To: Design office
Subject: Hand pipette, 100 to 1000 µL

We supply teaching and routine laboratories and want our own adjustable air-cushion pipette, 50,000 a year. Our buying price can be 30 euros at most, with one disposable tip in the box.

The user sets any volume from 100 to 1000 µL in steps of 1 µL, reads it directly as a number, and crosses the whole range in no more than 20 turns. The setting must not drift or be knocked. Error: ±1% at 1000 µL, ±3% at 100 µL. Our service bench corrects it by weighing, without opening the pipette.

People pipette for hours with one hand. The thumb should need no more than 12 N to the measuring stop and 30 N to the end of the blow-out, over 18 mm at most. The force must rise at least 1.5 times at the measuring stop. Throwing off a tip should take under 25 N. Keep it under 280 mm long without tip, and under 110 g.

It has to reach the bottom of a tube 14 mm in bore and 115 mm deep. It must take standard 1000 µL tips: mouth 7.4 mm, widening 0.07 mm in diameter per mm, collar 8.5 mm, seated 9 mm deep. Our own tip must hang in rack holes of 7.9 mm. Only the tip may touch liquid, even if someone fills from the fully pressed position.

Students are rough. Expect 50 N when a tip is stabbed on, 40 N on the plunger or ejector, and 0.3 N·m on the volume control.

It works at 5 to 40 °C and is wiped with 70% ethanol. Whatever sits below the handle must come off for washing and stand an autoclave at 121 °C. Each user also needs a place for a name that survives wiping.

# The design

**Bore and stroke**

The piston's area sets both thumb travel and precision. An 8 mm bore needs 1000/50.3 = 19.9 mm for a full fill, past the 18 mm limit before any blow-out. A 14 mm bore needs only 6.5 mm, but an error of 0.02 mm is then 3.1 µL, which alone breaks the 3% limit at 100 µL. I take 10.1 mm, area 80.1 mm², where the same error costs 1.6 µL.

The stroke at 1000 µL is 12.76 mm and sweeps 1022 µL. The surplus allows for the air cushion, which stretches under the hanging liquid. I estimate 1.7% of the volume plus a constant 5 µL, to be settled by weighing. Blow-out adds 2 mm.

**A slim neck below the piston**

A piston down in the neck would keep the air volume small. But a 10.1 mm bore, a cylinder wall and an ejector sleeve come to more than 14 mm across, so that pipette would not enter the tube. The piston therefore works above the neck, and a narrow channel leads down to the cone. The neck is at most 11 mm across for 38 mm above the sleeve's lower end. The price is more air to stretch.

**Piston and seal**

A ground steel piston in a fixed seal would be accurate, but it means grinding 50,000 pistons a year against a 30 euro price. I let the seal travel instead. A moulded PPS-GF40 piston carries an FKM cap whose lip presses 0.15 mm into the bore. The PVDF cylinder is moulded with its cone and its bore is reamed true, so only one surface needs a second operation.

**Two stops the thumb can tell apart**

The return spring (0.227 N/mm) is compressed 23 mm at rest, 5.2 N, and gives 0.227 × 35.76 = 8.1 N at the first stop. There the plunger rod's head meets a washer held up by a second spring, 1.99 N/mm, preloaded 6 mm: 11.9 N. The force steps from 8.1 to 20.0 N. At the second stop the springs give 8.6 + 15.9 = 24.5 N.

Washer, spring and plug sit in one threaded acetal sleeve. Turning it moves both lower stops and leaves the displayed number alone. It has 20 notches on a 0.75 mm pitch, so a notch is 0.0375 mm, or 3 µL. A 2.5 mm blade reaches them through a port in the back of the grip. A friction ring holds the sleeve.

**Setting the volume**

The upper stop is the lower end of a hollow screw through which the plunger rod runs. A 1/4-40 thread, pitch 0.635 mm, gives 50 µL a turn and 18 turns over the range. The wheel turns the screw by its hexagon, which slides in the drive hub.

Screw and nut are turned from free-cutting brass. If a moulded thread's shrinkage varied by only 0.2%, that would be 0.023 mm over the 11.43 mm of travel, nearly 2 µL.

**Reading single microlitres**

An engraved scale on the screw fails: 1 µL is 0.0127 mm. Fifty marks round the 20.5 mm wheel would be 1.3 mm apart and legible, but the user must also count turns. A display with a sensor needs a battery and spends the price. I use four moulded number wheels; their numerals aren't in the model yet and must be added. A 50-tooth gear on the drive sleeve turns a 10-tooth pinion, so one wheel turn makes five turns of the units, 50 digits. Eight-tooth pinions carry to the next wheel and lock it between carries.

The wheels stand 9 mm in front of the screw. Its hexagon is 8.1 mm across corners, so a 9.4 mm drum clears it by 0.26 mm.

The thread locks itself and a friction ring steadies the wheel, but neither stops a knock. A slider drops nine teeth into a 50-tooth spline. At 0.3 N·m they share 300/7.55 = 40 N.

**Throwing off the tip**

An arm down one side would push the collar off centre and tilt the tip. A sleeve round the neck pushes all round. Two 2 mm stainless rods join it to a yoke under the thumb key. The sleeve crosses 1.9 mm before it meets the collar and travels 5 mm in all. Two springs return it with 4.8 N, rising to 8.2 N. Sprung fingers in the sleeve catch grooves in the rods, so it pulls off for washing.

**A frame that carries the forces**

Nut, counter axles, cylinder and stops all locate in one PBT-GF30 frame, closed by a bridge of the same material. Its front lug is screwed to the PC-ABS handle. A 50 N stab on the cone acts 14.2 mm behind those screws and tips the frame forward. Two pads in the handle, 34.5 mm above the screws' middle, take 50 × 14.2/34.5 = 21 N from the bridge. Pressing the button tips it the other way, and the grip's second rib holds it by two barbs.

**How the pieces are made**

At 50,000 a year the plastic pieces, apart from the die-cut name card, are injection moulded, which asks for draft and thin, even walls: 1.5 mm in most of handle and grip. The hook's end is still solid, over 4 mm thick, and must be cored. The frame's two threads share a 0.75 mm pitch, so one core unscrews from both. Gears are acetal against PA6, since like plastics wear each other. The seal is moulded in rubber and parted at the lip's end face, clear of the sealing edge. The plunger rod's head is upset from 3 mm wire; it takes 1.6 wire diameters of length, so one blow is enough. Springs are coiled from stainless wire.

Bought parts are four 2.2 × 6.5 tapping screws, a DIN 6799 clip and two 10 × 1.5 O-rings.

**Order of assembly**

1. Press the nut into the frame, run the screw in and clip it.
2. Stack axles, number wheels and carry pinions in phase; add hub and bridge, then screw and stake the bridge. Press on the drive pinion.
3. Add friction ring, lock slider, ejector springs, and yoke with rods.
4. Screw on the handle; fit window, panel, drive sleeve, wheel and key.
5. Fit the grip, name card and cover.
6. From below, insert the plunger rod, the stop sleeve with its contents, and the cylinder with its piston.
7. Push on the ejector sleeve, then the stem with its button. Weigh and adjust.

**Check against the brief**

- Price: not costed; pieces, tools and assembly have to be priced against the 30 euros. The mechanical counter, moulded piston, reamed cylinder and staked bridge serve it.
- Range, 1 µL steps, 20 turns: met, 18 turns and 18.4 between end stops. Direct reading: not met until the number wheels have their numerals.
- Error: to be tested by weighing. Correction without opening: met, in 3 µL notches.
- Setting secure: not shown yet. The lock stops the wheel, but the strength of its teeth at 0.3 N·m is to be worked out and tested.
- Thumb force: the springs give 8.1 and 24.5 N; greased seal drag, estimated under 1 N, keeps both within limits. A dry seal could drag nearly 5 N and break the 12 N limit, so greasing is part of service. To be tested.
- Force step: met, 2.5 times on the springs.
- Thumb travel: met, 14.8 mm, and 15.6 mm with the stops adjusted fully down and the dial at its upper end stop.
- Tip ejection under 25 N: to be tested; I estimate 12 N for a tip pushed on with 15 N. One stabbed on with 50 N holds harder; if it passes the limit, the cone needs a shoulder that stops the tip.
- Length and mass: met, 250 mm and 90 g.
- Tube: met, 128 mm of reach at 11 mm across.
- Standard tips: met by the sizes; grip on the cone to be tested. Rack: to be tested. The tip's shoulder hangs on the hole's edge, but its ribs clear the hole by only 0.02 mm on the diameter. Moulding varies by more, so the ribs must be made lower.
- Liquid only in the tip: met with the stops at mid-adjustment, where a fill from the second stop sweeps 1183 µL and the tip holds 1275 µL below the cone. With the stops fully down and the dial at its upper end stop the sweep is 1253 µL, and a tip pushed on 0.6 mm too deep uses up the rest. The tip must hold more or the stop sleeve turn less down; to be tested.
- Rough use: to be tested. One tight case is 40 N at the key's nose, 17.5 mm in front of the rods: 350 N·mm in each gives 446 MPa, against 500 MPa yield for drawn wire.
- Ethanol and autoclave: to be tested. Sleeve and cylinder unit come off. The last 11 mm of the ejector rods stays on the handle and can only be wiped, which misses that line of the brief; the handle must stay out of the autoclave. Before release the rods must be shortened to end inside the handle, with the sleeve's sockets reaching up to them. Shortening alone won't do: a socket round a 2 mm rod is 4.1 mm thick, and between the frame and the handle's rim only 11 − 8.6 = 2.4 mm is free. How much wider the handle must grow there, and where the rods then pass the frame and meet the yoke, has to be worked out. The model doesn't have this change yet: its rods still end outside the handle.
- 5 to 40 °C: not shown; volume and thumb force are to be tested at both ends.
- Name: met, a 13.5 × 14.5 mm card under a clear cover.

One more open point and one trade-off remain. Play adds up along the counter, so the thousands digit may stop 6 to 11° short of centre after a carry, up to 0.9 mm on the drum. If moulded wheels don't read clearly, the carry pinions need less backlash. And the staked frame, bridge and counter are replaced as one unit.

design.py (build123d, millimetres) builds the pieces and their assembly, and ends with product, the parts list, where each made piece names the folder of its shop programs. Its other words: bodies: what moves as one, the first standing still; joins: how the copies of a body hold; joints: a tree, each at 0 in the pose drawn; after: joints that move first; holds_by: the pair that keeps a setting, or hand, or load; stops: copies that meet at the end of a range; couples: gears, screws, belts and cables; followers: pushed along until they touch; springs: their two ends; order: each copy with the way it comes from, and how far; show: about six seconds of the product at work; stands: false if it is held, hung or bolted down; pushed: stays until it is moved on; limbs: a latch, tab or flap that bends as part of its piece; yearly: how many are made in a year; spec: the ratings, loads, sizes and flows of such a product; turn: leaves its place by turning. Part 1 of 2:

FILE: design.py
"""Adjustable air-cushion pipette, 100 to 1000 uL, set to 1000 and locked, with a tip on its cone."""
from functools import cache
from math import acos, cos, pi, radians, sin, tan

from build123d import *


SEAM = 190  # the handle's lower rim above the tip's end; all other heights count from this rim
DRAFT = 0.6
LEAN = tan(radians(DRAFT))
PRESS, PIN_PRESS, RING = 0.04, 0.01, 0.25  # on the radius: plastic seats, knurled rods, and the beads that keep plastic seats together

# Metering: a 1/4-40 UNS micrometer thread gives 50 uL a turn. The bore sweeps 1.7% more, and the first stop
# is set 0.06 low, for the air cushion stretches under the liquid. The screw runs 10 uL past either end of the scale.
BORE, THREAD, PITCH, TURNS, OVERRUN = 10.1, 6.35, 0.635, 18, 0.2
STROKE, SETTING, OVER, BLOW_OUT = 20 * PITCH + 0.06, TURNS * PITCH, OVERRUN * PITCH, 2

# Handle and grip
WALL, GROOVE_W, GROOVE_DEPTH = 1.5, 1.8, 0.3
SHOULDER, CEILING, NOTCH_TOP = 89.5, 88, 100.3
# height, half width, y of the joint, y of the front, y and height of the back
ROWS = [(0, 12.5, 0, -12.5, 12.5, 0), (15, 12.7, -0.3, -14.7, 13.6, 15), (32, 12.6, -1.8, -17.2, 14.4, 32),
        (48, 12.3, -3.3, -18.8, 14.7, 48), (62, 12.2, -3.8, -19.5, 14.7, 62), (76, 12.3, -2.9, -19.7, 15, 74),
        (SHOULDER, 12.3, -0.2, -19.7, 16.8, 84)]
DECK_END, DECK_TAIL, COLLAR_R, WHEEL_HOLE_R = 34.5, 55, 12.2, 10.7
DECK_LINE = [(-13, 102.5), (11, 105.2), (36, 106.2)]
# y and height of the widest line, y and height of the underside, half width
HOOK = [(4, 98, 19.5, 90.5, 12.1), (11, 101.7, 22.5, 94.5, 11.9), (20, 103.2, 25, 96.8, 11.3), (28, 102.7, 27.9, 98, 10.5),
        (DECK_END, 101, 33.8, 98.9, 9.4), (41, 98, 39.9, 96.1, 8.3), (45.5, 95, 44.4, 93.5, 6.7), (48, 93, 47.2, 92, 4.8), (49.2, 92, 48.7, 91.4, 2.4)]
FRONT_GROOVES = [11 + 7 * i for i in range(4)]
BACK_GROOVES = [(79.5, 0.5), (73, -0.7), (66.5, -1.4), (60, -1.6), (53.5, -1.3), (47, -0.8), (40.5, -0.2)]  # height, y
PANEL = [(0, 84.5), (5, 82.6), (8.2, 77.5), (9.1, 70), (9, 60), (8, 49), (5.6, 41), (2.8, 36.8), (0, 35.5)]
PANEL_SUNK, PANEL_PROUD = 0.4, 0.8
HOOK_W, HOOK_T, HOOK_Y, BARB = 2, 1.1, -11.2, 0.4  # the panel snaps in, and is prised off to reach the screws
PANEL_HOOKS = [(0, 36, -1), (-6, 74.2, 1), (6, 74.2, 1)]  # x and height of the face that bears the barb, and the way it looks
WINDOW_W, WINDOW_H, WINDOW_Z, WINDOW_Y, WINDOW_T = 4, 19.5, 66.3, -17.2, 2.9
WINDOW_FLANGE = 6.4  # trapped between handle and panel
LABEL_W, LABEL_END, LABEL_T, LABEL_TAB = 14.6, 29.5, 1.1, 4
LATCH_Y, LATCH_GAP, LATCH_T, LIP_Z, LIP_END = 30.8, 1.1, 1.05, 105.5, 35  # the cover's tab is folded into a sprung U
LATCH_Z, LATCH_CATCH, TONGUE_W, TONGUE_L, TONGUES = 101.7, 103.9, 2, 2.7, [(x, 11.35, 103.9) for x in (-5.8, 5.8)]
LATCH_R = LATCH_GAP / 2 + LATCH_T
CARD_W, CARD_L, CARD_T, CARD_PLACE = 13.5, 14.5, 0.25, Pos(0, 21.5, 104.3) * Rot(2.7, 0, 0)  # the name card under the cover
SCREW_D, SCREW_L, SCREW_HEAD, PILOT_D, BOSS_D = 2.2, 6.5, 4.2, 1.8, 4.4  # tapping screws
FRONT_SCREWS, LUG_Y, BOSS_FLOOR = (41, 49), -14.2, 1.3
PAD_X, PAD_W = 3.6, 2  # two pads bear on the bridge, so that the frame can't tilt on its screws when a tip is pushed on
DECK_SCREW_Y, DECK_BOSS = 17, 100.8
RIB_T, RIBS = 1.1, [(2, 0, 9.4), (23, -0.9, 8.25), (51.5, -3.4, 9), (85, -1.4, 9)]  # height, y of the joint, seat radius
BARB_Z, BARB_X, BARB_L = RIBS[1][0], 8.75, 2.8  # the second rib snaps over two barbs on the frame

# Frame, bridge and lower stops
FRAME_Z, BARREL_R, SOCKET_R, CYLINDER_THREAD, CAGE_THREAD, PLUG_THREAD = 6, 8.2, 8.6, 15, 14, 10
FINE = 0.75  # one pitch for all three, so that one core unscrews from the frame; M14 passes the 14.19 crests of M15
SOCKET_TOP, PLATFORM, PLATE, BRACE_R, BRACE_T = 13.6, 55, 2, 9.2, 1.5
BRIDGE_Z, GLAND_H, POST_Y, COLUMNS = 78.5, 2.1, 9.8, [(-8.8, -2), (8.8, -2)]
STAKE_R, STAKE_H = 1.3, 0.9
NUT_D, NUT_L, NUT_LEAD, NUT_FLANGE_D, NUT_FLANGE = 9, 8, 2.5, 11, 1.5
HEX, SCREW_LENGTH, SCREW_TAIL, RELIEF_D, RELIEF_W = 7, 46, 2, 5.4, 1.5
CLIP_D, CLIP_T, CLIP_GROOVE_D, CLIP_GROOVE_W, GUIDE_D, GUIDE_L, CLEAR_D = 11, 0.7, 5, 0.75, 3.1, 17, 3.5
NUT_Z = PLATFORM + NUT_LEAD - NUT_L
SCREW_Z, CLIP_Z = NUT_Z - SCREW_TAIL - OVER, NUT_Z - CLIP_T - OVER
HEX_FROM = NUT_Z + NUT_L + SETTING + OVER - SCREW_Z
ROD_D, ROD_L, HEAD_D, HEAD_H, KNURL_D, KNURL_L = 3, 75, 5.4, 1.5, 2.8, 8.5  # the knurled end passes the screw's guide bore
ROD_Z = SCREW_Z - HEAD_H
FIRST_STOP = ROD_Z - STROKE
WASHER_T, WASHER_R, PLUG_T = 1.5, 3.85, 3
# wire, outside diameter, active coils, free length, fitted length
RETURN_SPRING, BLOW_SPRING, EJECTOR_SPRING = (0.7, 10.8, 9, 51, 28), (0.8, 7.5, 6, 21, 15), (0.4, 3.2, 30, 34, 27)
BLOW_SPRING_Z = FIRST_STOP - WASHER_T - BLOW_SPRING[4]
CAGE_Z = BLOW_SPRING_Z - PLUG_T

# Calibration: a 2.5 mm blade, put through the port in the grip, levers the sleeve round by its notches.
# A notch is 3 uL, and the sleeve goes one turn each way.
PORT_Z, PORT_D, NOTCHES, NOTCH_L, CAGE_THREAD_L, CAGE_RING, NECK_R, NECK_BORE_R = 34, 3.5, 20, 4, 12, 16, 6.1, 6.3
CAGE_L, CAGE_THREAD_TOP = PORT_Z + NOTCH_L / 2 - CAGE_Z, CAGE_Z + CAGE_THREAD_L + FINE
BARREL_BORE = [(NECK_BORE_R, CAGE_THREAD_TOP + 1), (NECK_BORE_R - 0.22, NUT_Z + NUT_FLANGE)]

# Counter
DIGIT_Z, DIGIT_PITCH, DRUM_R, AXLE_D, AXLE_PLAY = 56.9, 5, 4.7, 1, 0.06
AXLE_END_D = 0.9  # the pinion's seat; knurled up to the axle's size, it passes the bores of wheels and bridge
RING_H, DRUM_H, RIM_H, SECTOR_H, THRUST = 0.9, 2.5, 0.7, 0.7, 0.15
RIM_R, SECTOR_R, RIM_NOTCH = 4.29, 4.23, 7  # the carry teeth stay inside the locking rim, and pass under the pinion's resting teeth
BACKLASH = 0.16  # a tooth is thinner by so many modules
DRIVE_GEAR, DRIVE_PINION = (0.3, 50, -0.3, BACKLASH), (0.3, 10, 0.3, BACKLASH)  # module, teeth, shift, backlash
DIGIT_GEAR, CARRY_GEAR = (0.4, 20, -0.2, 0), (0.4, 8, 0.2, BACKLASH)
DIGIT = 360 / DRIVE_GEAR[1]  # one tooth of the drive gear is one microlitre
COUNTER_Y = -DRIVE_GEAR[0] * (DRIVE_GEAR[1] + DRIVE_PINION[1]) / 2
CARRY_ANGLE, CARRY_REACH = -45, DIGIT_GEAR[0] * (DIGIT_GEAR[1] + CARRY_GEAR[1]) / 2
# The teeth push the carry pinions and their axle outward through their play, so the axle's seats lie that much closer
CARRY, CARRY_AXLE, CARRY_SEAT = [(r * cos(radians(CARRY_ANGLE)), COUNTER_Y + r * sin(radians(CARRY_ANGLE)))
                                 for r in (CARRY_REACH, CARRY_REACH - AXLE_PLAY / 2, CARRY_REACH - AXLE_PLAY)]
CARRY_Z, CARRY_H, ZERO_ANGLE = DIGIT_Z + RING_H + DRUM_H + 0.1, 2.25, CARRY_ANGLE - 18
GEAR_Z, GEAR_H, PINION_H, AXLE_Z = BRIDGE_Z + PLATE + GLAND_H + 0.1, 5.6, 2, PLATFORM - 0.8
COUNTER_AXLE_L, CARRY_AXLE_L = 30.5, 25.4

# Wheel, drive sleeve, button and lock
WHEEL_Z, WHEEL_BAND, WHEEL_TOP, WHEEL_R, FLUTES = 99, 110.5, 115.5, 10.25, 16
SEAT_R, JOURNAL_R, HUB_FLATS, CORD, GLAND = 6.2, 5, 9, 1.5, 1.3
BEAD, BEAD_Z, KEYS = 0.35, WHEEL_TOP - 1.2, 4  # the wheel snaps on the sleeve
HUB_Z, HUB_TOP, BEARING_R = BRIDGE_Z - 1.2, GEAR_Z + 4.5, 5.3  # the bridge's bore passes over the hub's bead
STEM_Z, STEM_L, STEM_R, STEM_BORE_R = 112.5, 21, 4.8, 3.5
BUTTON = [(0, 4.85, 4.85), (1, 5.8, 5.4), (2, 7.9, 6.3), (3.2, 10.6, 7.5), (6.5, 16, 10.5)]  # height, half width, half depth
BUTTON_H, BUTTON_CROWN, BUTTON_RINGS = 6.2, 17, (2.6, 4.8)
LOCK_TRAVEL, LOCK_T, LOCK_ARM, LOCK_LEG_Y, LOCK_LEG, GUIDE_TOP = 2.5, 3.4, 91.5, -13.1, 1.8, 84.5
RIDGE_Y, RIDGE_Z, DETENT, PRONG_T = -15.6, BRIDGE_Z + PLATE / 2, 0.6, 1.3
# The lock runs by its leg in the bridge's plate and, 18 higher, by two rails in the bridge's tower
RAIL_Y, RAIL_T, RAIL_SPAN, TOWER_W, TOWER_TOP = -10.2, 0.9, 5.3, 10, WHEEL_Z - 0.4
# Its jaw drops into a spline above the gear: radius and thickness at root and tip; flanks of 7 degrees don't cam out
SPLINE, JAW_TOOTH = [(7, 0.58), (7.9, 0.36)], [(8.1, 0.62), (7.2, 0.28)]
SPLINE_Z, SPLINE_H, JAW_R, JAW_H, JAW_TEETH = GEAR_Z + GEAR_H, 2.4, 9, 3, 9
JAW_Z = LOCK_ARM - JAW_H

# Ejector
EJECT, EJECTOR_D, EJECTOR_L, EJECTOR_Z, RODS = 5, 2, 98, -11, [(-7, -6.8), (7, -6.8)]  # rods of drawn wire, yield 500 MPa
YOKE_Z, YOKE_TOP, SKIRT_Y, SKIRT_R, SLOT_W = PLATFORM + EJECTOR_SPRING[4], 100.6, -9.2, 8.1, 6.2
EAR_L, EAR_W = 2.4, 3  # an ear beside each rod meets the handle's ceiling when the key flies back
KEY_CEILING, SLOT_TOP = 99.6, LOCK_ARM + LOCK_TRAVEL + EJECT + 0.3  # both clear the open lock when the key is down
KEY_W, KEY_NOSE, KEY_BACK, KEY_PEGS, PEG_R = 11.9, -24.3, -7.2, [(-5, -13.3), (5, -13.3)], 0.8
KEY_TOP, KEY_EDGE = [(KEY_BACK, 103.2), (-16, 102.2), (KEY_NOSE, 100.6)], [(KEY_BACK, 99.2), (KEY_NOSE, 94)]
KEY_LEG_Y, KEY_LEG_W, KEY_CATCH = -14.7, 1.8, YOKE_TOP - 5  # two barbed legs hold the key in the yoke's slot
SHROUD_Z, SHROUD_L = -99.6, 99
# The sleeve pulls off with about 17 N: a sprung finger beside each socket catches in a groove of the rod
CATCH_Z, CATCH_D, CATCH_W, ROD_POINT, FINGER_L, FINGER_W, FINGER_T = -2.1, 1.6, 0.95, 0.8, 5.2, 3.4, 1

# Lower unit; standard tip cone 1000 and tip 1000: taper 0.07, seated 9 deep, 1.9 under the ejector sleeve
CONE_Z, CONE_D, TAPER, TAPER_L, TIP_SEAT, TIP_MOUTH, TIP_COLLAR = -110.5, 6.8, 0.07, 13, 9, 7.4, 8.5
TIP_L = SEAM + CONE_Z + TIP_SEAT
BORE_FLOOR, LEDGE, LEAD_IN, CHAMBER_R, CYLINDER_TOP, FLANGE_T = -52.2, -29.5, 1.5, 5.75, CAGE_Z - FINE, 2
SEAT_T, SPIGOT_R, SPIGOT_H = 2, 4.45, 1.2
RETURN_SPRING_Z = LEDGE + SEAT_T
PISTON_Z, SHANK_R, PUSHER_R, KNOB_R, KNOB_H, LAND_R, LAND_Z, LAND_T = -35.4, 1.8, 1.6, 2.35, 1.3, 3.25, 2.8, 1.2
LIP_PRESS, LIP_TOP, SEAL_NIP = 0.15, 2.5, 0.1  # the seal, 70 Shore A and greased: its lip in the bore, its collar between knob and land


def spin(points, mode=Mode.ADD):
    """Revolves a profile of (radius, height) about Z."""
    with BuildSketch(Plane.XZ) as profile:
        with BuildLine():
            Polyline(*points, close=True)
        make_face()
    return revolve(profile.sketch, Axis.Z, mode=mode)


def pins(places, radius, start, end, taper=0, mode=Mode.ADD):
    """Upright round pins, or holes, that narrow from one height to another."""
    with BuildSketch(Plane.XY.offset(start)) as plan:
        with Locations(*places):
            Circle(radius)
    return extrude(plan.sketch, end - start, taper=taper, mode=mode)


def ring_bead(radius, z, mode=Mode.ADD):
    """A bead round a seat, or its groove, which is shallow enough to be stripped off its core."""
    spin([(radius - 0.3, z - 0.6), (radius, z - 0.6), (radius + RING, z - 0.2), (radius + RING, z + 0.2), (radius, z + 0.6), (radius - 0.3, z + 0.6)], mode)


def gear(module, teeth, shift, backlash, keep=None):
    """Involute teeth of 20 degrees with backlash; a gap lies on +X."""
    pitch, angle = module * teeth / 2, radians(20)
    base, root, tip = pitch * cos(angle), pitch + module * (shift - 1.15), pitch + module * (shift + 0.88)
    flank = []
    for r in (root, (root + tip) / 2, (root + 3 * tip) / 4, tip):
        roll = acos(min(base / r, 1))
        half = (pi / 2 + 2 * shift * tan(angle) - backlash) / teeth + tan(angle) - angle - tan(roll) + roll
        flank.append((r * cos(half), r * sin(half)))
    with BuildSketch() as tooth:
        with BuildLine():
            Spline(*flank)
            Polyline((tip * cos(half), 0), flank[-1])
            Polyline(flank[0], (root / 2, 0))
            mirror(about=Plane.XZ)
        make_face()
    with BuildSketch() as wheel:
        Circle(root + 0.02)
        with Locations(*[Rot(0, 0, (i + 0.5) * 360 / teeth) for i in keep or range(teeth)]):
            add(tooth.sketch)
    return wheel.sketch


def oval(plane, a, b):
    """An ellipse that starts on the plane's X axis, whichever way it is longer."""
    points = [plane.from_local_coords((a * cos(k * pi / 8), b * sin(k * pi / 8))) for k in range(16)]
    return Face(Wire([Edge.make_spline(points, periodic=True, parameters=list(range(17)))]))


def grip_rows():
    return [(joint, z, back, back_z, w) for z, w, joint, _, back, back_z in ROWS] + HOOK


@cache
def front_body(inset=0):
    """The front of the handle, or what lies this far under its skin."""
    return Solid.make_loft([oval(Plane((0, joint, z), x_dir=(0, 1, 0), z_dir=(0, 0, 1)), joint - front - inset, w - inset).wire()
                            for z, w, joint, front, _, _ in ROWS])


@cache
def back_body(inset=0):
    """Grip and hook in one sweep, or what lies this far under their skin as far as 28 behind the axis."""
    sections = []
    for y, z, back_y, back_z, w in grip_rows()[:len(ROWS) + 4 if inset else None]:
        out = Vector(0, y - back_y, z - back_z)
        sections.append(oval(Plane((0, y, z), x_dir=out, z_dir=Vector(-1, 0, 0).cross(out)), out.length - inset, w - inset).wire())
    return Solid.make_loft(sections)


def before_joint(end=DECK_END, shift=0):
    """All that lies on the handle's side of the joint between handle and grip."""
    with BuildPart() as side:
        with BuildSketch(Plane.YZ):
            with BuildLine():
                joint = Spline(*[(y + shift, z - shift) for y, z, *_ in grip_rows()])
                Polyline(joint @ 1, (90, 60), (90, 160), (-60, 160), (-60, -40), (shift, -40), joint @ 0)
            make_face()
            with Locations((end, 0)):
                Rectangle(100, 400, align=(Align.MIN, Align.CENTER), mode=Mode.SUBTRACT)
        extrude(amount=50, both=True)
    return side.part


def over_deck(depth=0):
    """All that lies above the arched deck, or above a face this far under it."""
    with BuildPart() as above:
        with BuildSketch(Plane.YZ.shift_origin((0, 0, -depth))):
            with BuildLine():
                ThreePointArc(*DECK_LINE)
                Polyline(DECK_LINE[2], (90, DECK_LINE[2][1]), (90, 160), (-60, 160), (-60, DECK_LINE[0][1]), DECK_LINE[0])
            make_face()
        extrude(amount=50, both=True)
    return above.part


def panel_prism(grow=0):
    with BuildPart() as prism:
        with BuildSketch(Plane.XZ.offset(8)):
            with BuildLine():
                points = [(x + grow * (x > 0), z + grow * (z - 60) / 25) for x, z in PANEL]
                Spline(*points, *[(-x, z) for x, z in points[-2:0:-1]], periodic=True)
            make_face()
        extrude(amount=15)
    return prism.part


def label_prism(grow=0):
    with BuildPart() as prism:
        with BuildSketch(Plane.XY.offset(NOTCH_TOP)) as plan:
            with Locations((0, LABEL_END + grow)):
                Rectangle(LABEL_W + 2 * grow, 22, align=(Align.CENTER, Align.MAX))
            Circle(COLLAR_R + 0.4 - grow, mode=Mode.SUBTRACT)
            fillet(plan.vertices(), 0.7 + grow)
            with Locations((0, DECK_END + 2 * grow)):
                Rectangle(LABEL_TAB + 2 * grow, 8, align=(Align.CENTER, Align.MAX))
        extrude(amount=10)
    return prism.part


def latch_room(top, reach=0):
    """Room for the label cover's latch"""
    with BuildPart() as room:
        with Locations((0, LATCH_Y + reach / 2, top)):
            Box(LABEL_TAB + 0.2, 2 * LATCH_R + 0.2 + reach, top - LATCH_Z + LATCH_R + 0.25, align=(Align.CENTER, Align.CENTER, Align.MAX))
    return room.part


def label_slots():
    """Slots through the deck, under the ledges that hold the label cover's tongues and barb"""
    places, plan = [(x, y - 0.5, z + 0.1) for x, y, z in TONGUES], (TONGUE_W + 0.2, 5.9)
    with BuildPart() as slots:
        with Locations(*places):
            Box(*plan, LABEL_T)
        add(label_prism(0.1), mode=Mode.INTERSECT)
        with Locations(*places):
            Box(*plan, 8, align=(Align.CENTER, Align.CENTER, Align.MAX))
        add(latch_room(LATCH_CATCH, 0.6))
    return slots.part


def window_bar(width, grow=0, back=WINDOW_Y, depth=8, mode=Mode.SUBTRACT):
    with BuildSketch(Plane.XZ.offset(-back)) as opening:
        with Locations((0, WINDOW_Z)):
            RectangleRounded(width + 2 * grow, WINDOW_H + 2 * grow, 0.5 + grow)
    extrude(opening.sketch, depth, mode=mode)


def wheel_hole():
    with BuildPart() as hole:
        pins([(0, 0)], WHEEL_HOLE_R + 0.1, 108, CEILING - 1, DRAFT)
    return hole.part


@cache
def make_handle():
    with BuildPart() as head:  # collar round the wheel, and the deck behind it
        with BuildSketch(Plane.XY.offset(CEILING + 0.5)) as plan:
            with BuildLine():
                CenterArc((0, 0), COLLAR_R, 180, 180)
                EllipticalCenterArc((0, 0), COLLAR_R, DECK_TAIL, start_angle=0, arc_size=180)
            make_face()
            with Locations((0, DECK_END - 0.1)):
                Rectangle(30, 30, align=(Align.CENTER, Align.MIN), mode=Mode.SUBTRACT)
            fillet(plan.vertices().group_by(Axis.Y)[-1], 2)
        extrude(amount=20)
        add(over_deck(), mode=Mode.SUBTRACT)
        fillet(head.faces().sort_by(Axis.Z)[-1].edges(), 0.8)
    with BuildPart() as room:
        add(front_body(WALL))
        split(bisect_by=Plane((0, RODS[0][1] - 1.5, CEILING), z_dir=(0, -LEAN, 1)), keep=Keep.BOTTOM)
    with BuildPart() as sunk:  # panel recess and finger grooves
        with BuildSketch(Plane.XZ):
            with Locations(*[(x, z) for x in (-7.6, 7.6) for z in FRONT_GROOVES]):
                SlotOverall(8.4, GROOVE_W)
        extrude(amount=20)
        add(front_body(GROOVE_DEPTH), mode=Mode.SUBTRACT)
        add(panel_prism(0.15) - front_body(PANEL_SUNK))
    with BuildPart() as handle:
        add(front_body())
        fillet(handle.faces().sort_by(Axis.Z)[-1].edges(), 1.2)
        add(head.part)
        add([room.part, sunk.part], mode=Mode.SUBTRACT)
        add(before_joint(), mode=Mode.INTERSECT)
        add(wheel_hole(), mode=Mode.SUBTRACT)
        with BuildSketch(Plane.XY.offset(CEILING - 1)):  # room for the ejector's skirt
            with Locations((0, SKIRT_Y + 4)):
                SlotCenterToCenter(8, 2 * SKIRT_R + 0.4, rotation=90)
        extrude(amount=NOTCH_TOP - CEILING, mode=Mode.SUBTRACT)
        with BuildSketch(Plane.XZ.offset(13)):  # the ejector's notch
            with Locations((0, SHOULDER + 0.3)):
                Rectangle(2 * SKIRT_R + 0.4, NOTCH_TOP - SHOULDER - 0.6, align=(Align.CENTER, Align.MIN))
        extrude(amount=-26, taper=-DRAFT, mode=Mode.SUBTRACT)
        add(label_prism(0.1) & over_deck(LABEL_T), mode=Mode.SUBTRACT)
        with BuildSketch(Plane(CARD_PLACE)):
            RectangleRounded(CARD_W + 0.3, CARD_L + 0.3, 1)
        extrude(amount=1, mode=Mode.SUBTRACT)
        add(label_slots() + latch_room(LIP_Z), mode=Mode.SUBTRACT)
        pins([(0, DECK_SCREW_Y)], SCREW_HEAD / 2 + 1.2, DECK_BOSS, DECK_BOSS + 3)
        pins([(0, DECK_SCREW_Y)], SCREW_HEAD / 2 + 0.2, DECK_BOSS + BOSS_FLOOR, 108, mode=Mode.SUBTRACT)
        pins([(0, DECK_SCREW_Y)], SCREW_D / 2 + 0.1, DECK_BOSS, 108, mode=Mode.SUBTRACT)
        with BuildPart(mode=Mode.PRIVATE) as bosses:  # under the panel
            with Locations(*[Plane.XZ.location * Pos(0, z, -LUG_Y) for z in FRONT_SCREWS]):
                Cone(SCREW_HEAD / 2 + 1.2, SCREW_HEAD / 2 + 1.3, 6, align=(Align.CENTER, Align.CENTER, Align.MIN))
            window_bar(WINDOW_FLANGE, 1.1, WINDOW_Y + 1.2, mode=Mode.ADD)
            with BuildSketch(Plane.XZ.offset(-HOOK_Y)):  # shelves that the panel's hooks catch behind
                with Locations(*[(x, z + way * (RIB_T / 2 + 0.08)) for x, z, way in PANEL_HOOKS]):
                    Rectangle(HOOK_W, RIB_T)
            extrude(amount=8, taper=-DRAFT)
            with BuildSketch(Plane.XZ.offset(-RIDGE_Y - DETENT)):  # pads for the bridge's front edge
                with Locations((-PAD_X, RIDGE_Z), (PAD_X, RIDGE_Z)):
                    Rectangle(PAD_W, RIB_T)
            extrude(amount=8, taper=-DRAFT)
            add(front_body(WALL - 0.4), mode=Mode.INTERSECT)
        add(bosses.part)
        window_bar(WINDOW_FLANGE, 0.08)
        window_bar(WINDOW_W, 0.08, WINDOW_Y + 2)
        with BuildSketch(Plane.XZ.offset(-HOOK_Y)):
            with Locations(*[(x, z - way * 0.77) for x, z, way in PANEL_HOOKS]):
                Rectangle(HOOK_W + 0.4, 1.7)
        extrude(amount=8, taper=DRAFT, mode=Mode.SUBTRACT)
        with Locations(*[Plane.XZ.location * Pos(0, z, 6 - LUG_Y) for z in FRONT_SCREWS]):
            CounterBoreHole(SCREW_D / 2 + 0.1, SCREW_HEAD / 2 + 0.2, 6 - BOSS_FLOOR, 7)
    return handle.part


@cache
def make_grip():
    with BuildPart() as grooves:
        with BuildSketch(Plane.YZ):
            with Locations(*[(y + 10, z) for z, y in BACK_GROOVES]):
                SlotOverall(20, GROOVE_W)
        extrude(amount=15, both=True)
        add(back_body(GROOVE_DEPTH), mode=Mode.SUBTRACT)
    with BuildPart() as ribs:  # their ends locate the handle
        for z, joint, seat in RIBS:
            with BuildSketch(Plane.YZ):
                Polygon((joint - 3, z + 0.1), (25, z - 0.2), (25, z + RIB_T + 0.2), (joint - 3, z + RIB_T - 0.1), align=None)
            extrude(amount=15, both=True)
            with BuildSketch(Plane.XY.offset(z - 1)):
                Circle(seat)
                Polygon((-seat, 0), (-seat - 0.05, -2), (-seat - 1.4, -7), (seat + 1.4, -7), (seat + 0.05, -2), (seat, 0), align=None)
            extrude(amount=RIB_T + 2, mode=Mode.SUBTRACT)
        with Locations((0, BARB_L / 2, BARB_Z)):
            Box(2 * BARB_X + 0.1, BARB_L + 0.1, 4, mode=Mode.SUBTRACT)
    with BuildPart() as tongues:
        add(ribs.part)
        add(front_body(WALL + 0.1), mode=Mode.INTERSECT)
        add(before_joint(shift=1), mode=Mode.INTERSECT)
    with BuildPart() as room:
        add(back_body(WALL))
        add(ribs.part, mode=Mode.SUBTRACT)
        pins([(0, DECK_SCREW_Y)], BOSS_D / 2 + 0.1, 87, DECK_BOSS, DRAFT, Mode.SUBTRACT)
    with BuildPart() as grip:
        add(back_body())
        for cut in (before_joint(), room.part, grooves.part):
            add(cut, mode=Mode.SUBTRACT)
        add(tongues.part)
        pins([(0, DECK_SCREW_Y)], PILOT_D / 2, DECK_BOSS - SCREW_L, DECK_BOSS, mode=Mode.SUBTRACT)
        add(latch_room(LIP_Z), mode=Mode.SUBTRACT)
        with Locations((0, ROWS[2][4], PORT_Z)):  # calibration port
            Cylinder(PORT_D / 2, 4 * WALL, rotation=(90, 0, 0), mode=Mode.SUBTRACT)
    return grip.part


def make_panel():
    with BuildPart() as ticks:
        with Locations(*[(x, -18, DIGIT_Z + 2.5 * DIGIT_PITCH) for x in (-4.4, 4.4)]):
            Box(3.4, 8, 0.5)
        add(front_body(0.15 - PANEL_PROUD), mode=Mode.SUBTRACT)
    with BuildPart() as hooks:
        side = [(-8, 0), (-0.08, 0), (BARB - 0.08, BARB), (1.3, -0.1), (1.3, -HOOK_T), (-8, -HOOK_T)]
        for x, z, way in PANEL_HOOKS:
            with BuildSketch(Plane.YZ.offset(x)):
                Polygon(*[(HOOK_Y + dy, z + way * dz) for dy, dz in side[::-way]], align=None)
            extrude(amount=HOOK_W / 2, both=True)
        add(front_body(), mode=Mode.INTERSECT)
    with BuildPart() as panel:
        add(panel_prism())
        add(front_body(-PANEL_PROUD), mode=Mode.INTERSECT)
        add([front_body(PANEL_SUNK - 0.04), ticks.part], mode=Mode.SUBTRACT)
        with Locations((0, -14.7 - 150, 63)):  # blunts the side edges from behind
            Cylinder(150, 30, rotation=(0, 90, 0), mode=Mode.INTERSECT)
        window_bar(WINDOW_W, 0.1)
        add(hooks.part)
    return panel.part


def make_window():
    with BuildPart() as window:  # a flat pane; its flange lies flush with the floor of the panel's recess
        window_bar(WINDOW_FLANGE, mode=Mode.ADD)
        add(front_body(PANEL_SUNK), mode=Mode.INTERSECT)
        window_bar(WINDOW_W, depth=WINDOW_T, mode=Mode.ADD)
    return window.part


def make_label_cover():
    back = LATCH_Y + LATCH_R
    with BuildPart() as risers:
        with Locations(*TONGUES):
            Box(TONGUE_W, TONGUE_L, LABEL_T)
        add(label_prism(), mode=Mode.INTERSECT)
    with BuildPart() as cover:
        add(label_prism())
        add(over_deck(LABEL_T), mode=Mode.INTERSECT)
        add(over_deck(), mode=Mode.SUBTRACT)
        split(bisect_by=Plane.XZ.offset(LATCH_GAP / 2 - LATCH_Y))
        with BuildSketch(Plane.YZ):  # the latch: a U with a barb, and a lip that a nail lifts
            with Locations((LATCH_Y, LATCH_Z)):
                for r, mode in ((LATCH_R, Mode.ADD), (LATCH_GAP / 2, Mode.SUBTRACT)):
                    Circle(r, mode=mode)
                    Rectangle(2 * r, LIP_Z - LATCH_Z, align=(Align.CENTER, Align.MIN), mode=mode)
            Polygon((back, LATCH_CATCH - 1.5), (back + BARB, LATCH_CATCH + 0.05 - BARB), (back, LATCH_CATCH + 0.05), align=None)
            with Locations((back - LATCH_T, LIP_Z)):
                Rectangle(LIP_END - back + LATCH_T, LATCH_T, align=Align.MIN)
        extrude(amount=LABEL_TAB / 2, both=True)
        with Locations(*TONGUES):
            Box(TONGUE_W, TONGUE_L, LABEL_T, align=(Align.CENTER, Align.CENTER, Align.MAX))
        add(risers.part)
        pins([(0, 0)], COLLAR_R - 0.3, LATCH_Z, LIP_Z, mode=Mode.SUBTRACT)
    return cover.part


def make_name_card():
    with BuildPart() as card:
        with BuildSketch():
            RectangleRounded(CARD_W, CARD_L, 1)
        extrude(amount=CARD_T)
    return card.part


def make_frame(staked=True):
    under, pilot = PLATFORM - PLATE, PILOT_D / 2 + 0.05  # wider pilots in the filled grade
    with BuildPart() as frame:
        spin([(CYLINDER_THREAD / 2, FRAME_Z), (SOCKET_R, FRAME_Z), (SOCKET_R, SOCKET_TOP), (BARREL_R, SOCKET_TOP + 1), (BARREL_R, PLATFORM),
              (NUT_D / 2 - PRESS, PLATFORM), (NUT_D / 2 - PRESS, NUT_Z + NUT_FLANGE), *BARREL_BORE[::-1],
              (NECK_BORE_R + 0.25, CAGE_THREAD_TOP), (CAGE_THREAD / 2, CAGE_THREAD_TOP), (CAGE_THREAD / 2, SOCKET_TOP), (CYLINDER_THREAD / 2, SOCKET_TOP)])
        for z, width, height in ((PORT_Z, 2 * PORT_D, PORT_D), (CLIP_Z + CLIP_T / 2, CLIP_D + 0.3, 2 * CLIP_T)):  # ways in for the blade and the stop clip
            with Locations((0, BARREL_R, z)):
                Box(width, 2 * BARREL_R, height, mode=Mode.SUBTRACT)
        with BuildSketch(Plane.XY.offset(under)) as plan:
            side = [(5.2, -15.2), (9.6, -8.4), (10.4, -1), (7.5, 7.5), (2, 12.6)]
            Polygon(*side, *[(-x, y) for x, y in side[::-1]], align=None)
            fillet(plan.vertices(), 2)
            Circle(BARREL_R - 1, mode=Mode.SUBTRACT)
        extrude(amount=PLATE)
        with BuildSketch(Plane.XZ.offset(-LUG_Y)):  # lug for the handle's screws
            with Locations((0, FRONT_SCREWS[0] + 5.4)):
                SlotOverall(15, BOSS_D - 0.2, rotation=90)
        extrude(amount=LUG_Y + BARREL_R - 0.6, taper=-DRAFT)
        with BuildSketch(Plane.XZ.offset(-LUG_Y)):
            with Locations(*[(0, z) for z in FRONT_SCREWS]):
                Circle(pilot)
        extrude(amount=0.5 - SCREW_L, mode=Mode.SUBTRACT)
        with BuildSketch(Plane.XY.offset(BARB_Z - 1)):  # barbs for the grip
            Polygon((BARREL_R - 0.6, 0), (BARB_X, 0), (BARB_X - 0.02, 0.6), (BARREL_R - 0.6, BARB_L), align=None)
            mirror(about=Plane.YZ)
        extrude(amount=3)
        with BuildSketch(Plane.XY.offset(PLATFORM)):  # a wall braces the posts; its two ribs bear the hub while the sleeve is snapped on
            Circle(BRACE_R)
            Circle(BRACE_R - BRACE_T, mode=Mode.SUBTRACT)
            with Locations((0, COLUMNS[0][1])):
                Rectangle(30, 30, align=(Align.CENTER, Align.MIN), mode=Mode.INTERSECT)
            with Locations((-6.5, 1), (6.5, 1)):
                Rectangle(3.8, BRACE_T)
        extrude(amount=HUB_Z - 0.1 - PLATFORM, taper=DRAFT)
        pins([(0, POST_Y)], BOSS_D / 2 + 0.05, PLATFORM, BRIDGE_Z, DRAFT)
        pins([(0, POST_Y)], pilot, BRIDGE_Z - SCREW_L + 1, BRIDGE_Z, mode=Mode.SUBTRACT)
        pins(COLUMNS, 1.45, PLATFORM, BRIDGE_Z, DRAFT)
        pins(COLUMNS, PEG_R, BRIDGE_Z, BRIDGE_Z + PLATE)
        head = STAKE_R if staked else PEG_R  # the pegs' ends are melted over the bridge
        pins(COLUMNS, head, BRIDGE_Z + PLATE, BRIDGE_Z + PLATE + STAKE_H * (STAKE_R / head) ** 2)
        pins([(0, COUNTER_Y)], 1.6, PLATFORM, DIGIT_Z)
        pins([CARRY_SEAT], 1.4, PLATFORM, DIGIT_Z)
        pins([(0, COUNTER_Y), CARRY_SEAT], (AXLE_D + AXLE_PLAY) / 2, AXLE_Z, DIGIT_Z, mode=Mode.SUBTRACT)
        pins(RODS, EJECTOR_D / 2 + 0.1, under, PLATFORM, mode=Mode.SUBTRACT)
    return frame.part


def make_bridge():
    gland = JOURNAL_R + GLAND
    with BuildPart() as bridge:
        with BuildSketch():
            Circle(gland + 1.2)
            with Locations((0, COLUMNS[0][1])):
                SlotCenterToCenter(2 * COLUMNS[1][0], 3.4)
            with Locations((0, POST_Y - 2)):
                SlotCenterToCenter(4, BOSS_D + 0.2, rotation=90)
            with Locations((0, RIDGE_Y + DETENT)):
                Rectangle(9.6, 11, align=(Align.CENTER, Align.MIN))
            with Locations(CARRY, (-CARRY[0], CARRY[1])):
                Circle(1.5)
        extrude(amount=PLATE)
        pins([(0, 0)], gland + 1, PLATE, PLATE + GLAND_H)
        pins([(0, COUNTER_Y)], 1.5, DIGIT_Z + 4 * DIGIT_PITCH + 0.05 - BRIDGE_Z, 0)
        with BuildSketch(Plane.XY.offset(PLATE)):  # guide of the lock slider
            with Locations((0, RIDGE_Y + DETENT)):
                Rectangle(LOCK_T + 2.2, LOCK_LEG + 2, align=(Align.CENTER, Align.MIN))
        extrude(amount=GUIDE_TOP - BRIDGE_Z - PLATE)
        with BuildSketch(Plane.XY.offset(PLATE)):  # the tower guides the slider's head, and takes the wheel's torque off the jaw
            Circle(COLLAR_R - 0.15)
            Circle(JAW_R + 0.1, mode=Mode.SUBTRACT)
            Rectangle(TOWER_W, 20, align=(Align.CENTER, Align.MAX), mode=Mode.INTERSECT)
            with Locations((0, COUNTER_Y)):
                Circle(2, mode=Mode.SUBTRACT)
        extrude(amount=TOWER_TOP - BRIDGE_Z - PLATE, taper=0.5)
        for y, width, depth in ((COUNTER_Y, LOCK_T + 0.2, 8), (RAIL_Y, RAIL_SPAN + 0.2, RAIL_T + 0.1)):
            with BuildSketch(Plane.XY.offset(JAW_Z - BRIDGE_Z)):
                with Locations((0, y)):
                    Rectangle(width, depth)
            extrude(amount=TOWER_TOP - JAW_Z, taper=-0.5, mode=Mode.SUBTRACT)
        with Locations((0, LOCK_LEG_Y, 0)):
            Box(LOCK_T + 0.2, LOCK_LEG + 0.2, 20, mode=Mode.SUBTRACT)
        with BuildSketch(Plane.YZ):  # ridge of the detent
            Polygon((RIDGE_Y + DETENT, 0), (RIDGE_Y + DETENT, (PLATE + LOCK_TRAVEL) / 2), (RIDGE_Y, PLATE / 2), align=None)
        extrude(amount=LOCK_T / 2 + 0.5, both=True)
        pins([(0, 0)], BEARING_R + 0.05, 0, PLATE, mode=Mode.SUBTRACT)
        pins([(0, 0)], gland, PLATE, PLATE + GLAND_H, mode=Mode.SUBTRACT)
        pins([(0, COUNTER_Y)], (AXLE_D + AXLE_PLAY) / 2, -2, PLATE, mode=Mode.SUBTRACT)
        pins([CARRY_SEAT], (AXLE_D + AXLE_PLAY) / 2, 0, AXLE_Z + CARRY_AXLE_L + 0.1 - BRIDGE_Z, mode=Mode.SUBTRACT)
        pins(COLUMNS, PEG_R + 0.06, 0, PLATE, mode=Mode.SUBTRACT)
        pins([(0, POST_Y)], SCREW_D / 2 + 0.1, 0, PLATE, mode=Mode.SUBTRACT)
    return bridge.part


def make_nut():
    with BuildPart() as nut:
        spin([(THREAD / 2, 0), (NUT_FLANGE_D / 2, 0), (NUT_FLANGE_D / 2, NUT_FLANGE), (NUT_D / 2, NUT_FLANGE),
              (NUT_D / 2, NUT_L - NUT_LEAD), (NUT_D / 2 - 0.3, NUT_L), (THREAD / 2, NUT_L)])
    return nut.part


def make_volume_screw():
    r, groove = THREAD / 2, SCREW_TAIL - CLIP_GROOVE_W
    with BuildPart() as screw:
        spin([(GUIDE_D / 2, 0), (r - 0.4, 0), (r, 0.4), (r, groove), (CLIP_GROOVE_D / 2, groove), (CLIP_GROOVE_D / 2, SCREW_TAIL), (r, SCREW_TAIL),
              (r, HEX_FROM - RELIEF_W), (RELIEF_D / 2, HEX_FROM - RELIEF_W), (RELIEF_D / 2, HEX_FROM), (HEX, HEX_FROM), (HEX, SCREW_LENGTH - HEX / 2 - 0.2),
              (HEX / 2 - 0.2, SCREW_LENGTH), (CLEAR_D / 2, SCREW_LENGTH), (CLEAR_D / 2, GUIDE_L + 0.1), (GUIDE_D / 2, GUIDE_L)])
        with BuildSketch():
            RegularPolygon(HEX / 2, 6, major_radius=False)
        extrude(amount=SCREW_LENGTH, mode=Mode.INTERSECT)
    return screw.part


def make_plunger_rod():
    with BuildPart() as rod:
        spin([(0, 0), (HEAD_D / 2, 0), (HEAD_D / 2, HEAD_H), (ROD_D / 2, HEAD_H), (ROD_D / 2, ROD_L - KNURL_L - 0.4), (KNURL_D / 2, ROD_L - KNURL_L),
              (KNURL_D / 2, ROD_L - 0.4), (KNURL_D / 2 - 0.3, ROD_L), (0, ROD_L)])
        fillet(rod.edges().filter_by(GeomType.CIRCLE).group_by(Edge.radius)[-1], 0.25)
    return rod.part


def make_calibration_sleeve():
    """Carries both lower stops. A friction ring in its neck keeps the setting, and the thumb seats it on the same flank at every stroke."""
    lip, low, high = FIRST_STOP - CAGE_Z, CAGE_RING - GLAND_H / 2, CAGE_RING + GLAND_H / 2
    with BuildPart() as sleeve:
        spin([(PLUG_THREAD / 2, 0), (CAGE_THREAD / 2, 0), (CAGE_THREAD / 2, CAGE_THREAD_L), (NECK_R, CAGE_THREAD_L), (NECK_R, low), (JOURNAL_R, low),
              (JOURNAL_R, high), (NECK_R, high), (NECK_R - 0.05, CAGE_L), (THREAD / 2 + 0.7, CAGE_L), (HEAD_D / 2 + 0.3, lip),
              (WASHER_R + 0.15, lip), (WASHER_R + 0.3, PLUG_T), (PLUG_THREAD / 2, PLUG_T)])
        with Locations((0, 0, CAGE_L)), PolarLocations(NECK_R, NOTCHES):
            Box(1.8, 0.9, 2 * NOTCH_L, mode=Mode.SUBTRACT)
    return sleeve.part


def make_stop_plug():
    with BuildPart() as plug:
        spin([(PUSHER_R + 0.6, 0), (PLUG_THREAD / 2, 0), (PLUG_THREAD / 2, PLUG_T), (PUSHER_R + 0.15, PLUG_T)])
        pins([(0, -3.4), (0, 3.4)], 0.55, 0, 1.5, mode=Mode.SUBTRACT)  # for a pin spanner
    return plug.part


def make_stop_washer():
    tube = BLOW_SPRING[4] - BLOW_OUT
    with BuildPart() as washer:
        spin([(PUSHER_R + 0.15, 0), (WASHER_R, 0), (WASHER_R, -WASHER_T), (2.8, -WASHER_T), (2.68, -WASHER_T - tube), (PUSHER_R + 0.28, -WASHER_T - tube)])
    return washer.part


def make_digit_wheel(units=False):
    """Ring gear, drum, locking rim and two carry teeth; the units wheel is fast on the axle and has no ring gear."""
    top, notch = RING_H + DRUM_H + RIM_H + SECTOR_H, tan(radians(RIM_NOTCH))
    with BuildPart() as wheel:
        if units:
            pins([(0, 0)], 3.4, 0, RING_H)
        else:
            extrude(gear(*DIGIT_GEAR), RING_H, (0, 0, 1))
        pins([(0, 0)], DRUM_R, RING_H, RING_H + DRUM_H)
        with BuildSketch(Plane.XY.offset(RING_H + DRUM_H)):
            Circle(RIM_R)
            Polygon((0, 0), (6, -6 * notch), (6, 6 * notch), align=None, mode=Mode.SUBTRACT)
        extrude(amount=RIM_H)
        with BuildSketch(Plane.XY.offset(RING_H + DRUM_H)):
            add(gear(*DIGIT_GEAR, keep=(-1, 0)))
            Circle(SECTOR_R, mode=Mode.INTERSECT)
        extrude(amount=RIM_H + SECTOR_H)
        spin([(1.5, top), (1.55, top - 3), (2.55, top - 3), (2.6, top)], Mode.SUBTRACT)
        pins([(0, 0)], 1.4, top, top + THRUST)
        pins([(0, 0)], AXLE_D / 2 - PIN_PRESS if units else (AXLE_D + AXLE_PLAY) / 2, 0, top + THRUST, mode=Mode.SUBTRACT)
    return wheel.part


def make_units_wheel():
    return make_digit_wheel(units=True)


def make_carry_pinion():
    """Eight teeth; every second one reaches down to the locking rim, the others pass over it."""
    with BuildPart() as pinion:
        with BuildSketch():
            add(gear(*CARRY_GEAR, keep=(1, 3, 5, 7)), rotation=-22.5)
        extrude(amount=RIM_H + THRUST)
        with BuildSketch(Plane.XY.offset(RIM_H + THRUST)):
            add(gear(*CARRY_GEAR), rotation=-22.5)
        extrude(amount=CARRY_H - RIM_H - THRUST)
        Hole((AXLE_D + AXLE_PLAY) / 2)
    return pinion.part


def make_drive_pinion():
    with BuildPart() as pinion:
        with BuildSketch():
            add(gear(*DRIVE_PINION), rotation=-18)
            Circle(AXLE_END_D / 2 - PIN_PRESS, mode=Mode.SUBTRACT)
        extrude(amount=PINION_H)
    return pinion.part


def hub_plug(radius):
    """The hub's upper end, or its socket in the sleeve: two flats drive, a bead holds."""
    with BuildPart() as plug:
        pins([(0, 0)], radius, GEAR_Z, HUB_TOP)
        ring_bead(radius, HUB_TOP - 1)
        with Locations((0, 0, GEAR_Z)):
            Box(20, HUB_FLATS, 20, mode=Mode.INTERSECT)
    return plug.part


def make_drive_hub():
    """Turns the volume screw by its hexagon; its flange keeps the drive under the bridge."""
    with BuildPart() as hub:
        pins([(0, 0)], BEARING_R + 0.8, HUB_Z, BRIDGE_Z - 0.1)
        pins([(0, 0)], BEARING_R, BRIDGE_Z - 0.1, BRIDGE_Z + PLATE, DRAFT)
        pins([(0, 0)], JOURNAL_R + 0.03, BRIDGE_Z + PLATE, GEAR_Z, DRAFT)
        add(hub_plug(JOURNAL_R))
        with BuildSketch(Plane.XY.offset(HUB_Z)):
            RegularPolygon(HEX / 2 + 0.04, 6, major_radius=False)
        extrude(amount=HUB_TOP - HUB_Z, taper=-DRAFT, mode=Mode.SUBTRACT)
    return hub.part


def lock_tooth(sizes, height):
    """A tooth of the lock on +X, which ends in a sharp roof, so that it always finds a gap."""
    with BuildPart() as tooth:
        for r, t in sizes:
            with BuildSketch(Plane.YZ.offset(r)):
                Polygon((-t / 2, 0), (t / 2, 0), (t / 2 - 0.02, height - 1.2 * t), (0, height), (0.02 - t / 2, height - 1.2 * t), align=None)
        loft(ruled=True)
    return tooth.part


def make_drive_sleeve():
    with BuildPart() as spline:
        pins([(0, 0)], SPLINE[0][0] + 0.1, SPLINE_Z, SPLINE_Z + SPLINE_H + 0.2, 1)
        with Locations((0, 0, SPLINE_Z)), PolarLocations(0, DRIVE_GEAR[1]):
            add(lock_tooth(SPLINE, SPLINE_H))
    with BuildPart() as wheel:
        with BuildSketch(Plane.XY.offset(GEAR_Z)):
            add(gear(*DRIVE_GEAR), rotation=-90)
        extrude(amount=GEAR_H)
        spin([(7.2, GEAR_Z), (8, GEAR_Z), (8, GEAR_Z + 0.6)], Mode.SUBTRACT)  # leads the gear into the pinion
    with BuildPart() as sleeve:
        spin([(0, GEAR_Z), (SEAT_R + 0.6, GEAR_Z), (SEAT_R + 0.2, WHEEL_BAND), (SEAT_R, WHEEL_BAND), (SEAT_R, BEAD_Z - 1.2), (SEAT_R - BEAD, BEAD_Z - 0.4),
              (SEAT_R - BEAD, BEAD_Z), (SEAT_R, BEAD_Z), (SEAT_R, BEAD_Z + 0.4), (SEAT_R - 0.3, WHEEL_TOP), (0, WHEEL_TOP)])
        with Locations((0, 0, WHEEL_BAND)), PolarLocations(SEAT_R, KEYS):  # keys for the wheel
            Box(0.7, 2, 2.5, align=(Align.CENTER, Align.CENTER, Align.MIN))
        add([wheel.part, spline.part])
        add(hub_plug(JOURNAL_R - PRESS), mode=Mode.SUBTRACT)
        pins([(0, 0)], STEM_R + 0.2, WHEEL_TOP, HUB_TOP, 0.8, Mode.SUBTRACT)
    return sleeve.part


def make_volume_wheel():
    band, bead, top = WHEEL_BAND - WHEEL_Z, BEAD_Z - WHEEL_Z, WHEEL_TOP - WHEEL_Z
    with BuildPart() as almond:
        with BuildSketch(Plane.XZ):
            with BuildLine():
                ThreePointArc((0, -2.6), (1, 0), (0, 2.6))
                Line((0, 2.6), (0, -2.6))
            make_face()
        revolve(axis=Axis.Z)
    with BuildPart() as wheel:
        with BuildSketch(Plane.XZ):
            with BuildLine():
                Polyline((7, top), (SEAT_R, top), (SEAT_R, bead), (SEAT_R - BEAD, bead), (SEAT_R - BEAD, bead - 0.4), (SEAT_R, bead - 1.2), (SEAT_R, band),
                         (WHEEL_R - 1.8, band - 1), (WHEEL_R - 1.65, 0), (WHEEL_R + 0.08, 0), (WHEEL_R - 0.05, band - 0.3), (WHEEL_R - 0.7, band))
                RadiusArc((WHEEL_R - 0.7, band), (7, top), -12)
            make_face()
        revolve(axis=Axis.Z)
        with PolarLocations(WHEEL_R + 0.75, FLUTES):
            Cone(1.1, 1.3, band, align=(Align.CENTER, Align.CENTER, Align.MIN), mode=Mode.SUBTRACT)
        with PolarLocations(0, FLUTES):
            add(Pos(8, 0, band + 2.2) * Rot(0, -26, 0) * almond.part)
        with Locations((0, 0, band)), PolarLocations(SEAT_R, KEYS):  # keyways
            Box(0.9, 2.1, 5.1, mode=Mode.SUBTRACT)
    return wheel.part


def make_stem():
    hole = ROD_Z + ROD_L - STEM_Z
    with BuildPart() as stem:
        spin([(0, hole), (KNURL_D / 2 - 2 * PIN_PRESS, hole), (KNURL_D / 2 - 2 * PIN_PRESS, 0), (STEM_R - 0.45, 0), (STEM_R - 0.2, 0.3), (STEM_R, STEM_L),
              (STEM_BORE_R + 0.03, STEM_L), (STEM_BORE_R - 0.12, hole + 1.3), (0, hole + 1.3)])
        ring_bead(STEM_BORE_R, STEM_L - 2, Mode.SUBTRACT)
    return stem.part


def under_crown(depth=0):
    """All that lies under the button's crown, which falls more to the sides than to the front."""
    with BuildPart() as crown:
        with Locations((0, 0, BUTTON_H - BUTTON_CROWN - depth)):
            Sphere(BUTTON_CROWN, rotation=(0, 90, 0))
    return scale(crown.part, (1, 1.3, 1), about=(0, 0, 0), mode=Mode.PRIVATE)


def make_button():
    with BuildPart() as rings:
        with BuildSketch():
            for r in BUTTON_RINGS[::-1]:
                Circle(r + 0.25)
                Circle(r - 0.25, mode=Mode.SUBTRACT)
        extrude(amount=BUTTON_H + 1)
        add(under_crown(0.2), mode=Mode.SUBTRACT)
    with BuildPart() as button:
        loft([oval(Plane.XY.offset(z), a, b) for z, a, b in BUTTON])
        add(under_crown(), mode=Mode.INTERSECT)
        fillet(button.faces().sort_by(Axis.Z)[-1].outer_wire().edges(), 0.5)
        add(rings.part, mode=Mode.SUBTRACT)
        pins([(0, 0)], STEM_BORE_R + PRESS, -3, 0)
        ring_bead(STEM_BORE_R + PRESS, -2)
        pins([(0, 0)], STEM_BORE_R - 1, -3, BUTTON_H - 2, DRAFT, Mode.SUBTRACT)
    return button.part

def make_lock_slider():
    under, top, tooth = SHOULDER + 0.2, WHEEL_Z - LOCK_TRAVEL, Rot(180, 0, 0) * lock_tooth(JAW_TOOTH, JAW_H)
    leg_back, leg_front, tab = LOCK_LEG_Y + LOCK_LEG / 2, LOCK_LEG_Y - LOCK_LEG / 2, ROWS[-1][3] - 0.3
    prong, nose, wing = RIDGE_Y - 0.2, RIDGE_Z - LOCK_TRAVEL / 2, tan(radians(JAW_TEETH * DIGIT / 2))
    with BuildPart() as slider:
        with BuildSketch(Plane.YZ):  # arm, leg, stop post and sprung prong
            Polygon((tab, LOCK_ARM), (tab, under), (prong - PRONG_T, under), (prong - PRONG_T, nose - 0.9), (prong, nose - 0.9), (RIDGE_Y + DETENT, nose), (prong, nose + 1.4),
                    (prong, JAW_Z), (leg_front, JAW_Z), (leg_front, HUB_Z), (leg_back, HUB_Z), (leg_back, JAW_Z),
                    (-8.4, JAW_Z), (-8.4, top), (-11, top), (-11, LOCK_ARM), align=None)
        extrude(amount=LOCK_T / 2, both=True)
        with Locations((0, RAIL_Y, JAW_Z)):
            Box(RAIL_SPAN, RAIL_T, top - JAW_Z, align=(Align.CENTER, Align.CENTER, Align.MIN))
        with BuildSketch(Plane.XY.offset(JAW_Z)):  # jaw
            Circle(JAW_R)
            Circle(SPLINE[1][0] + 0.1, mode=Mode.SUBTRACT)
            Polygon((0, 0), (-10 * wing, -10), (10 * wing, -10), align=None, mode=Mode.INTERSECT)
        extrude(amount=JAW_H)
        with Locations((0, 0, LOCK_ARM)), PolarLocations(0, JAW_TEETH, 270 - JAW_TEETH // 2 * DIGIT, JAW_TEETH * DIGIT):
            add(tooth)
        with BuildSketch(Plane.XZ.offset(-tab)) as thumb:
            with Locations((0, SHOULDER - 0.45)):
                Rectangle(4.8, 5.5)
            fillet(thumb.vertices().group_by(Axis.Y)[0], 2.2)
            fillet(thumb.vertices().group_by(Axis.Y)[-1], 0.8)
        extrude(amount=1.4)
        with Locations(*[(0, tab - 1.3, SHOULDER + dz) for dz in (-1, 1)]):
            Cylinder(0.45, 3.4, rotation=(0, 90, 0))
    return slider.part


def make_ejector_yoke():
    with BuildPart() as yoke:
        with BuildSketch(Plane.XY.offset(CEILING)) as skirt:
            with Locations((0, SKIRT_Y)):
                Circle(SKIRT_R)
            Circle(COLLAR_R + 0.25, mode=Mode.SUBTRACT)
            fillet(skirt.vertices().group_by(Axis.Y)[-1], 0.35)
        extrude(amount=YOKE_TOP - CEILING, taper=DRAFT)
        with BuildSketch(Plane.XY.offset(CEILING)):  # arms to the rods
            add(skirt.sketch)
            with Locations(*RODS):
                Circle(EJECTOR_D / 2 + 0.85)
            with Locations(*[(x, y - 2.3) for x, y in RODS]):
                Rectangle(1.8, 4.6)
            for rod, side in zip(RODS, (Align.MAX, Align.MIN)):
                with Locations(rod):
                    Rectangle(EAR_L, EAR_W, align=(side, Align.CENTER))
        extrude(amount=YOKE_Z - CEILING)
        land = BRIDGE_Z + PLATE + EJECT
        with BuildSketch(Plane.XZ.offset(9)):  # room for the lock slider and the bridge
            side = [(5.9, YOKE_Z - 1), (5.8, land), (SLOT_W / 2, land), (SLOT_W / 2 - 0.15, SLOT_TOP)]
            Polygon(*side, *[(-x, z) for x, z in side[::-1]], align=None)
        extrude(amount=10, mode=Mode.SUBTRACT)
        pins(RODS, EJECTOR_D / 2 - PIN_PRESS, YOKE_Z, EJECTOR_Z + EJECTOR_L, mode=Mode.SUBTRACT)
        for width, top in ((SLOT_W - 0.3, YOKE_TOP), (SLOT_W + 2 * BARB, KEY_CATCH)):  # way in for the key's legs, and their ledges
            with Locations((0, KEY_LEG_Y - 0.1, top)):
                Box(width, 4, top - YOKE_Z, align=(Align.CENTER, Align.MIN, Align.MAX), mode=Mode.SUBTRACT)
        pins(KEY_PEGS, PEG_R, YOKE_TOP - 4.5, YOKE_TOP, mode=Mode.SUBTRACT)
    return yoke.part


def under_key():
    """All that lies under the key's sloping lower edge."""
    (y0, z0), (y1, z1) = KEY_EDGE
    return Plane((0, y0, z0), x_dir=(1, 0, 0), z_dir=(0, z1 - z0, y0 - y1)) * Box(120, 120, 60, align=(Align.CENTER, Align.CENTER, Align.MAX), mode=Mode.PRIVATE)
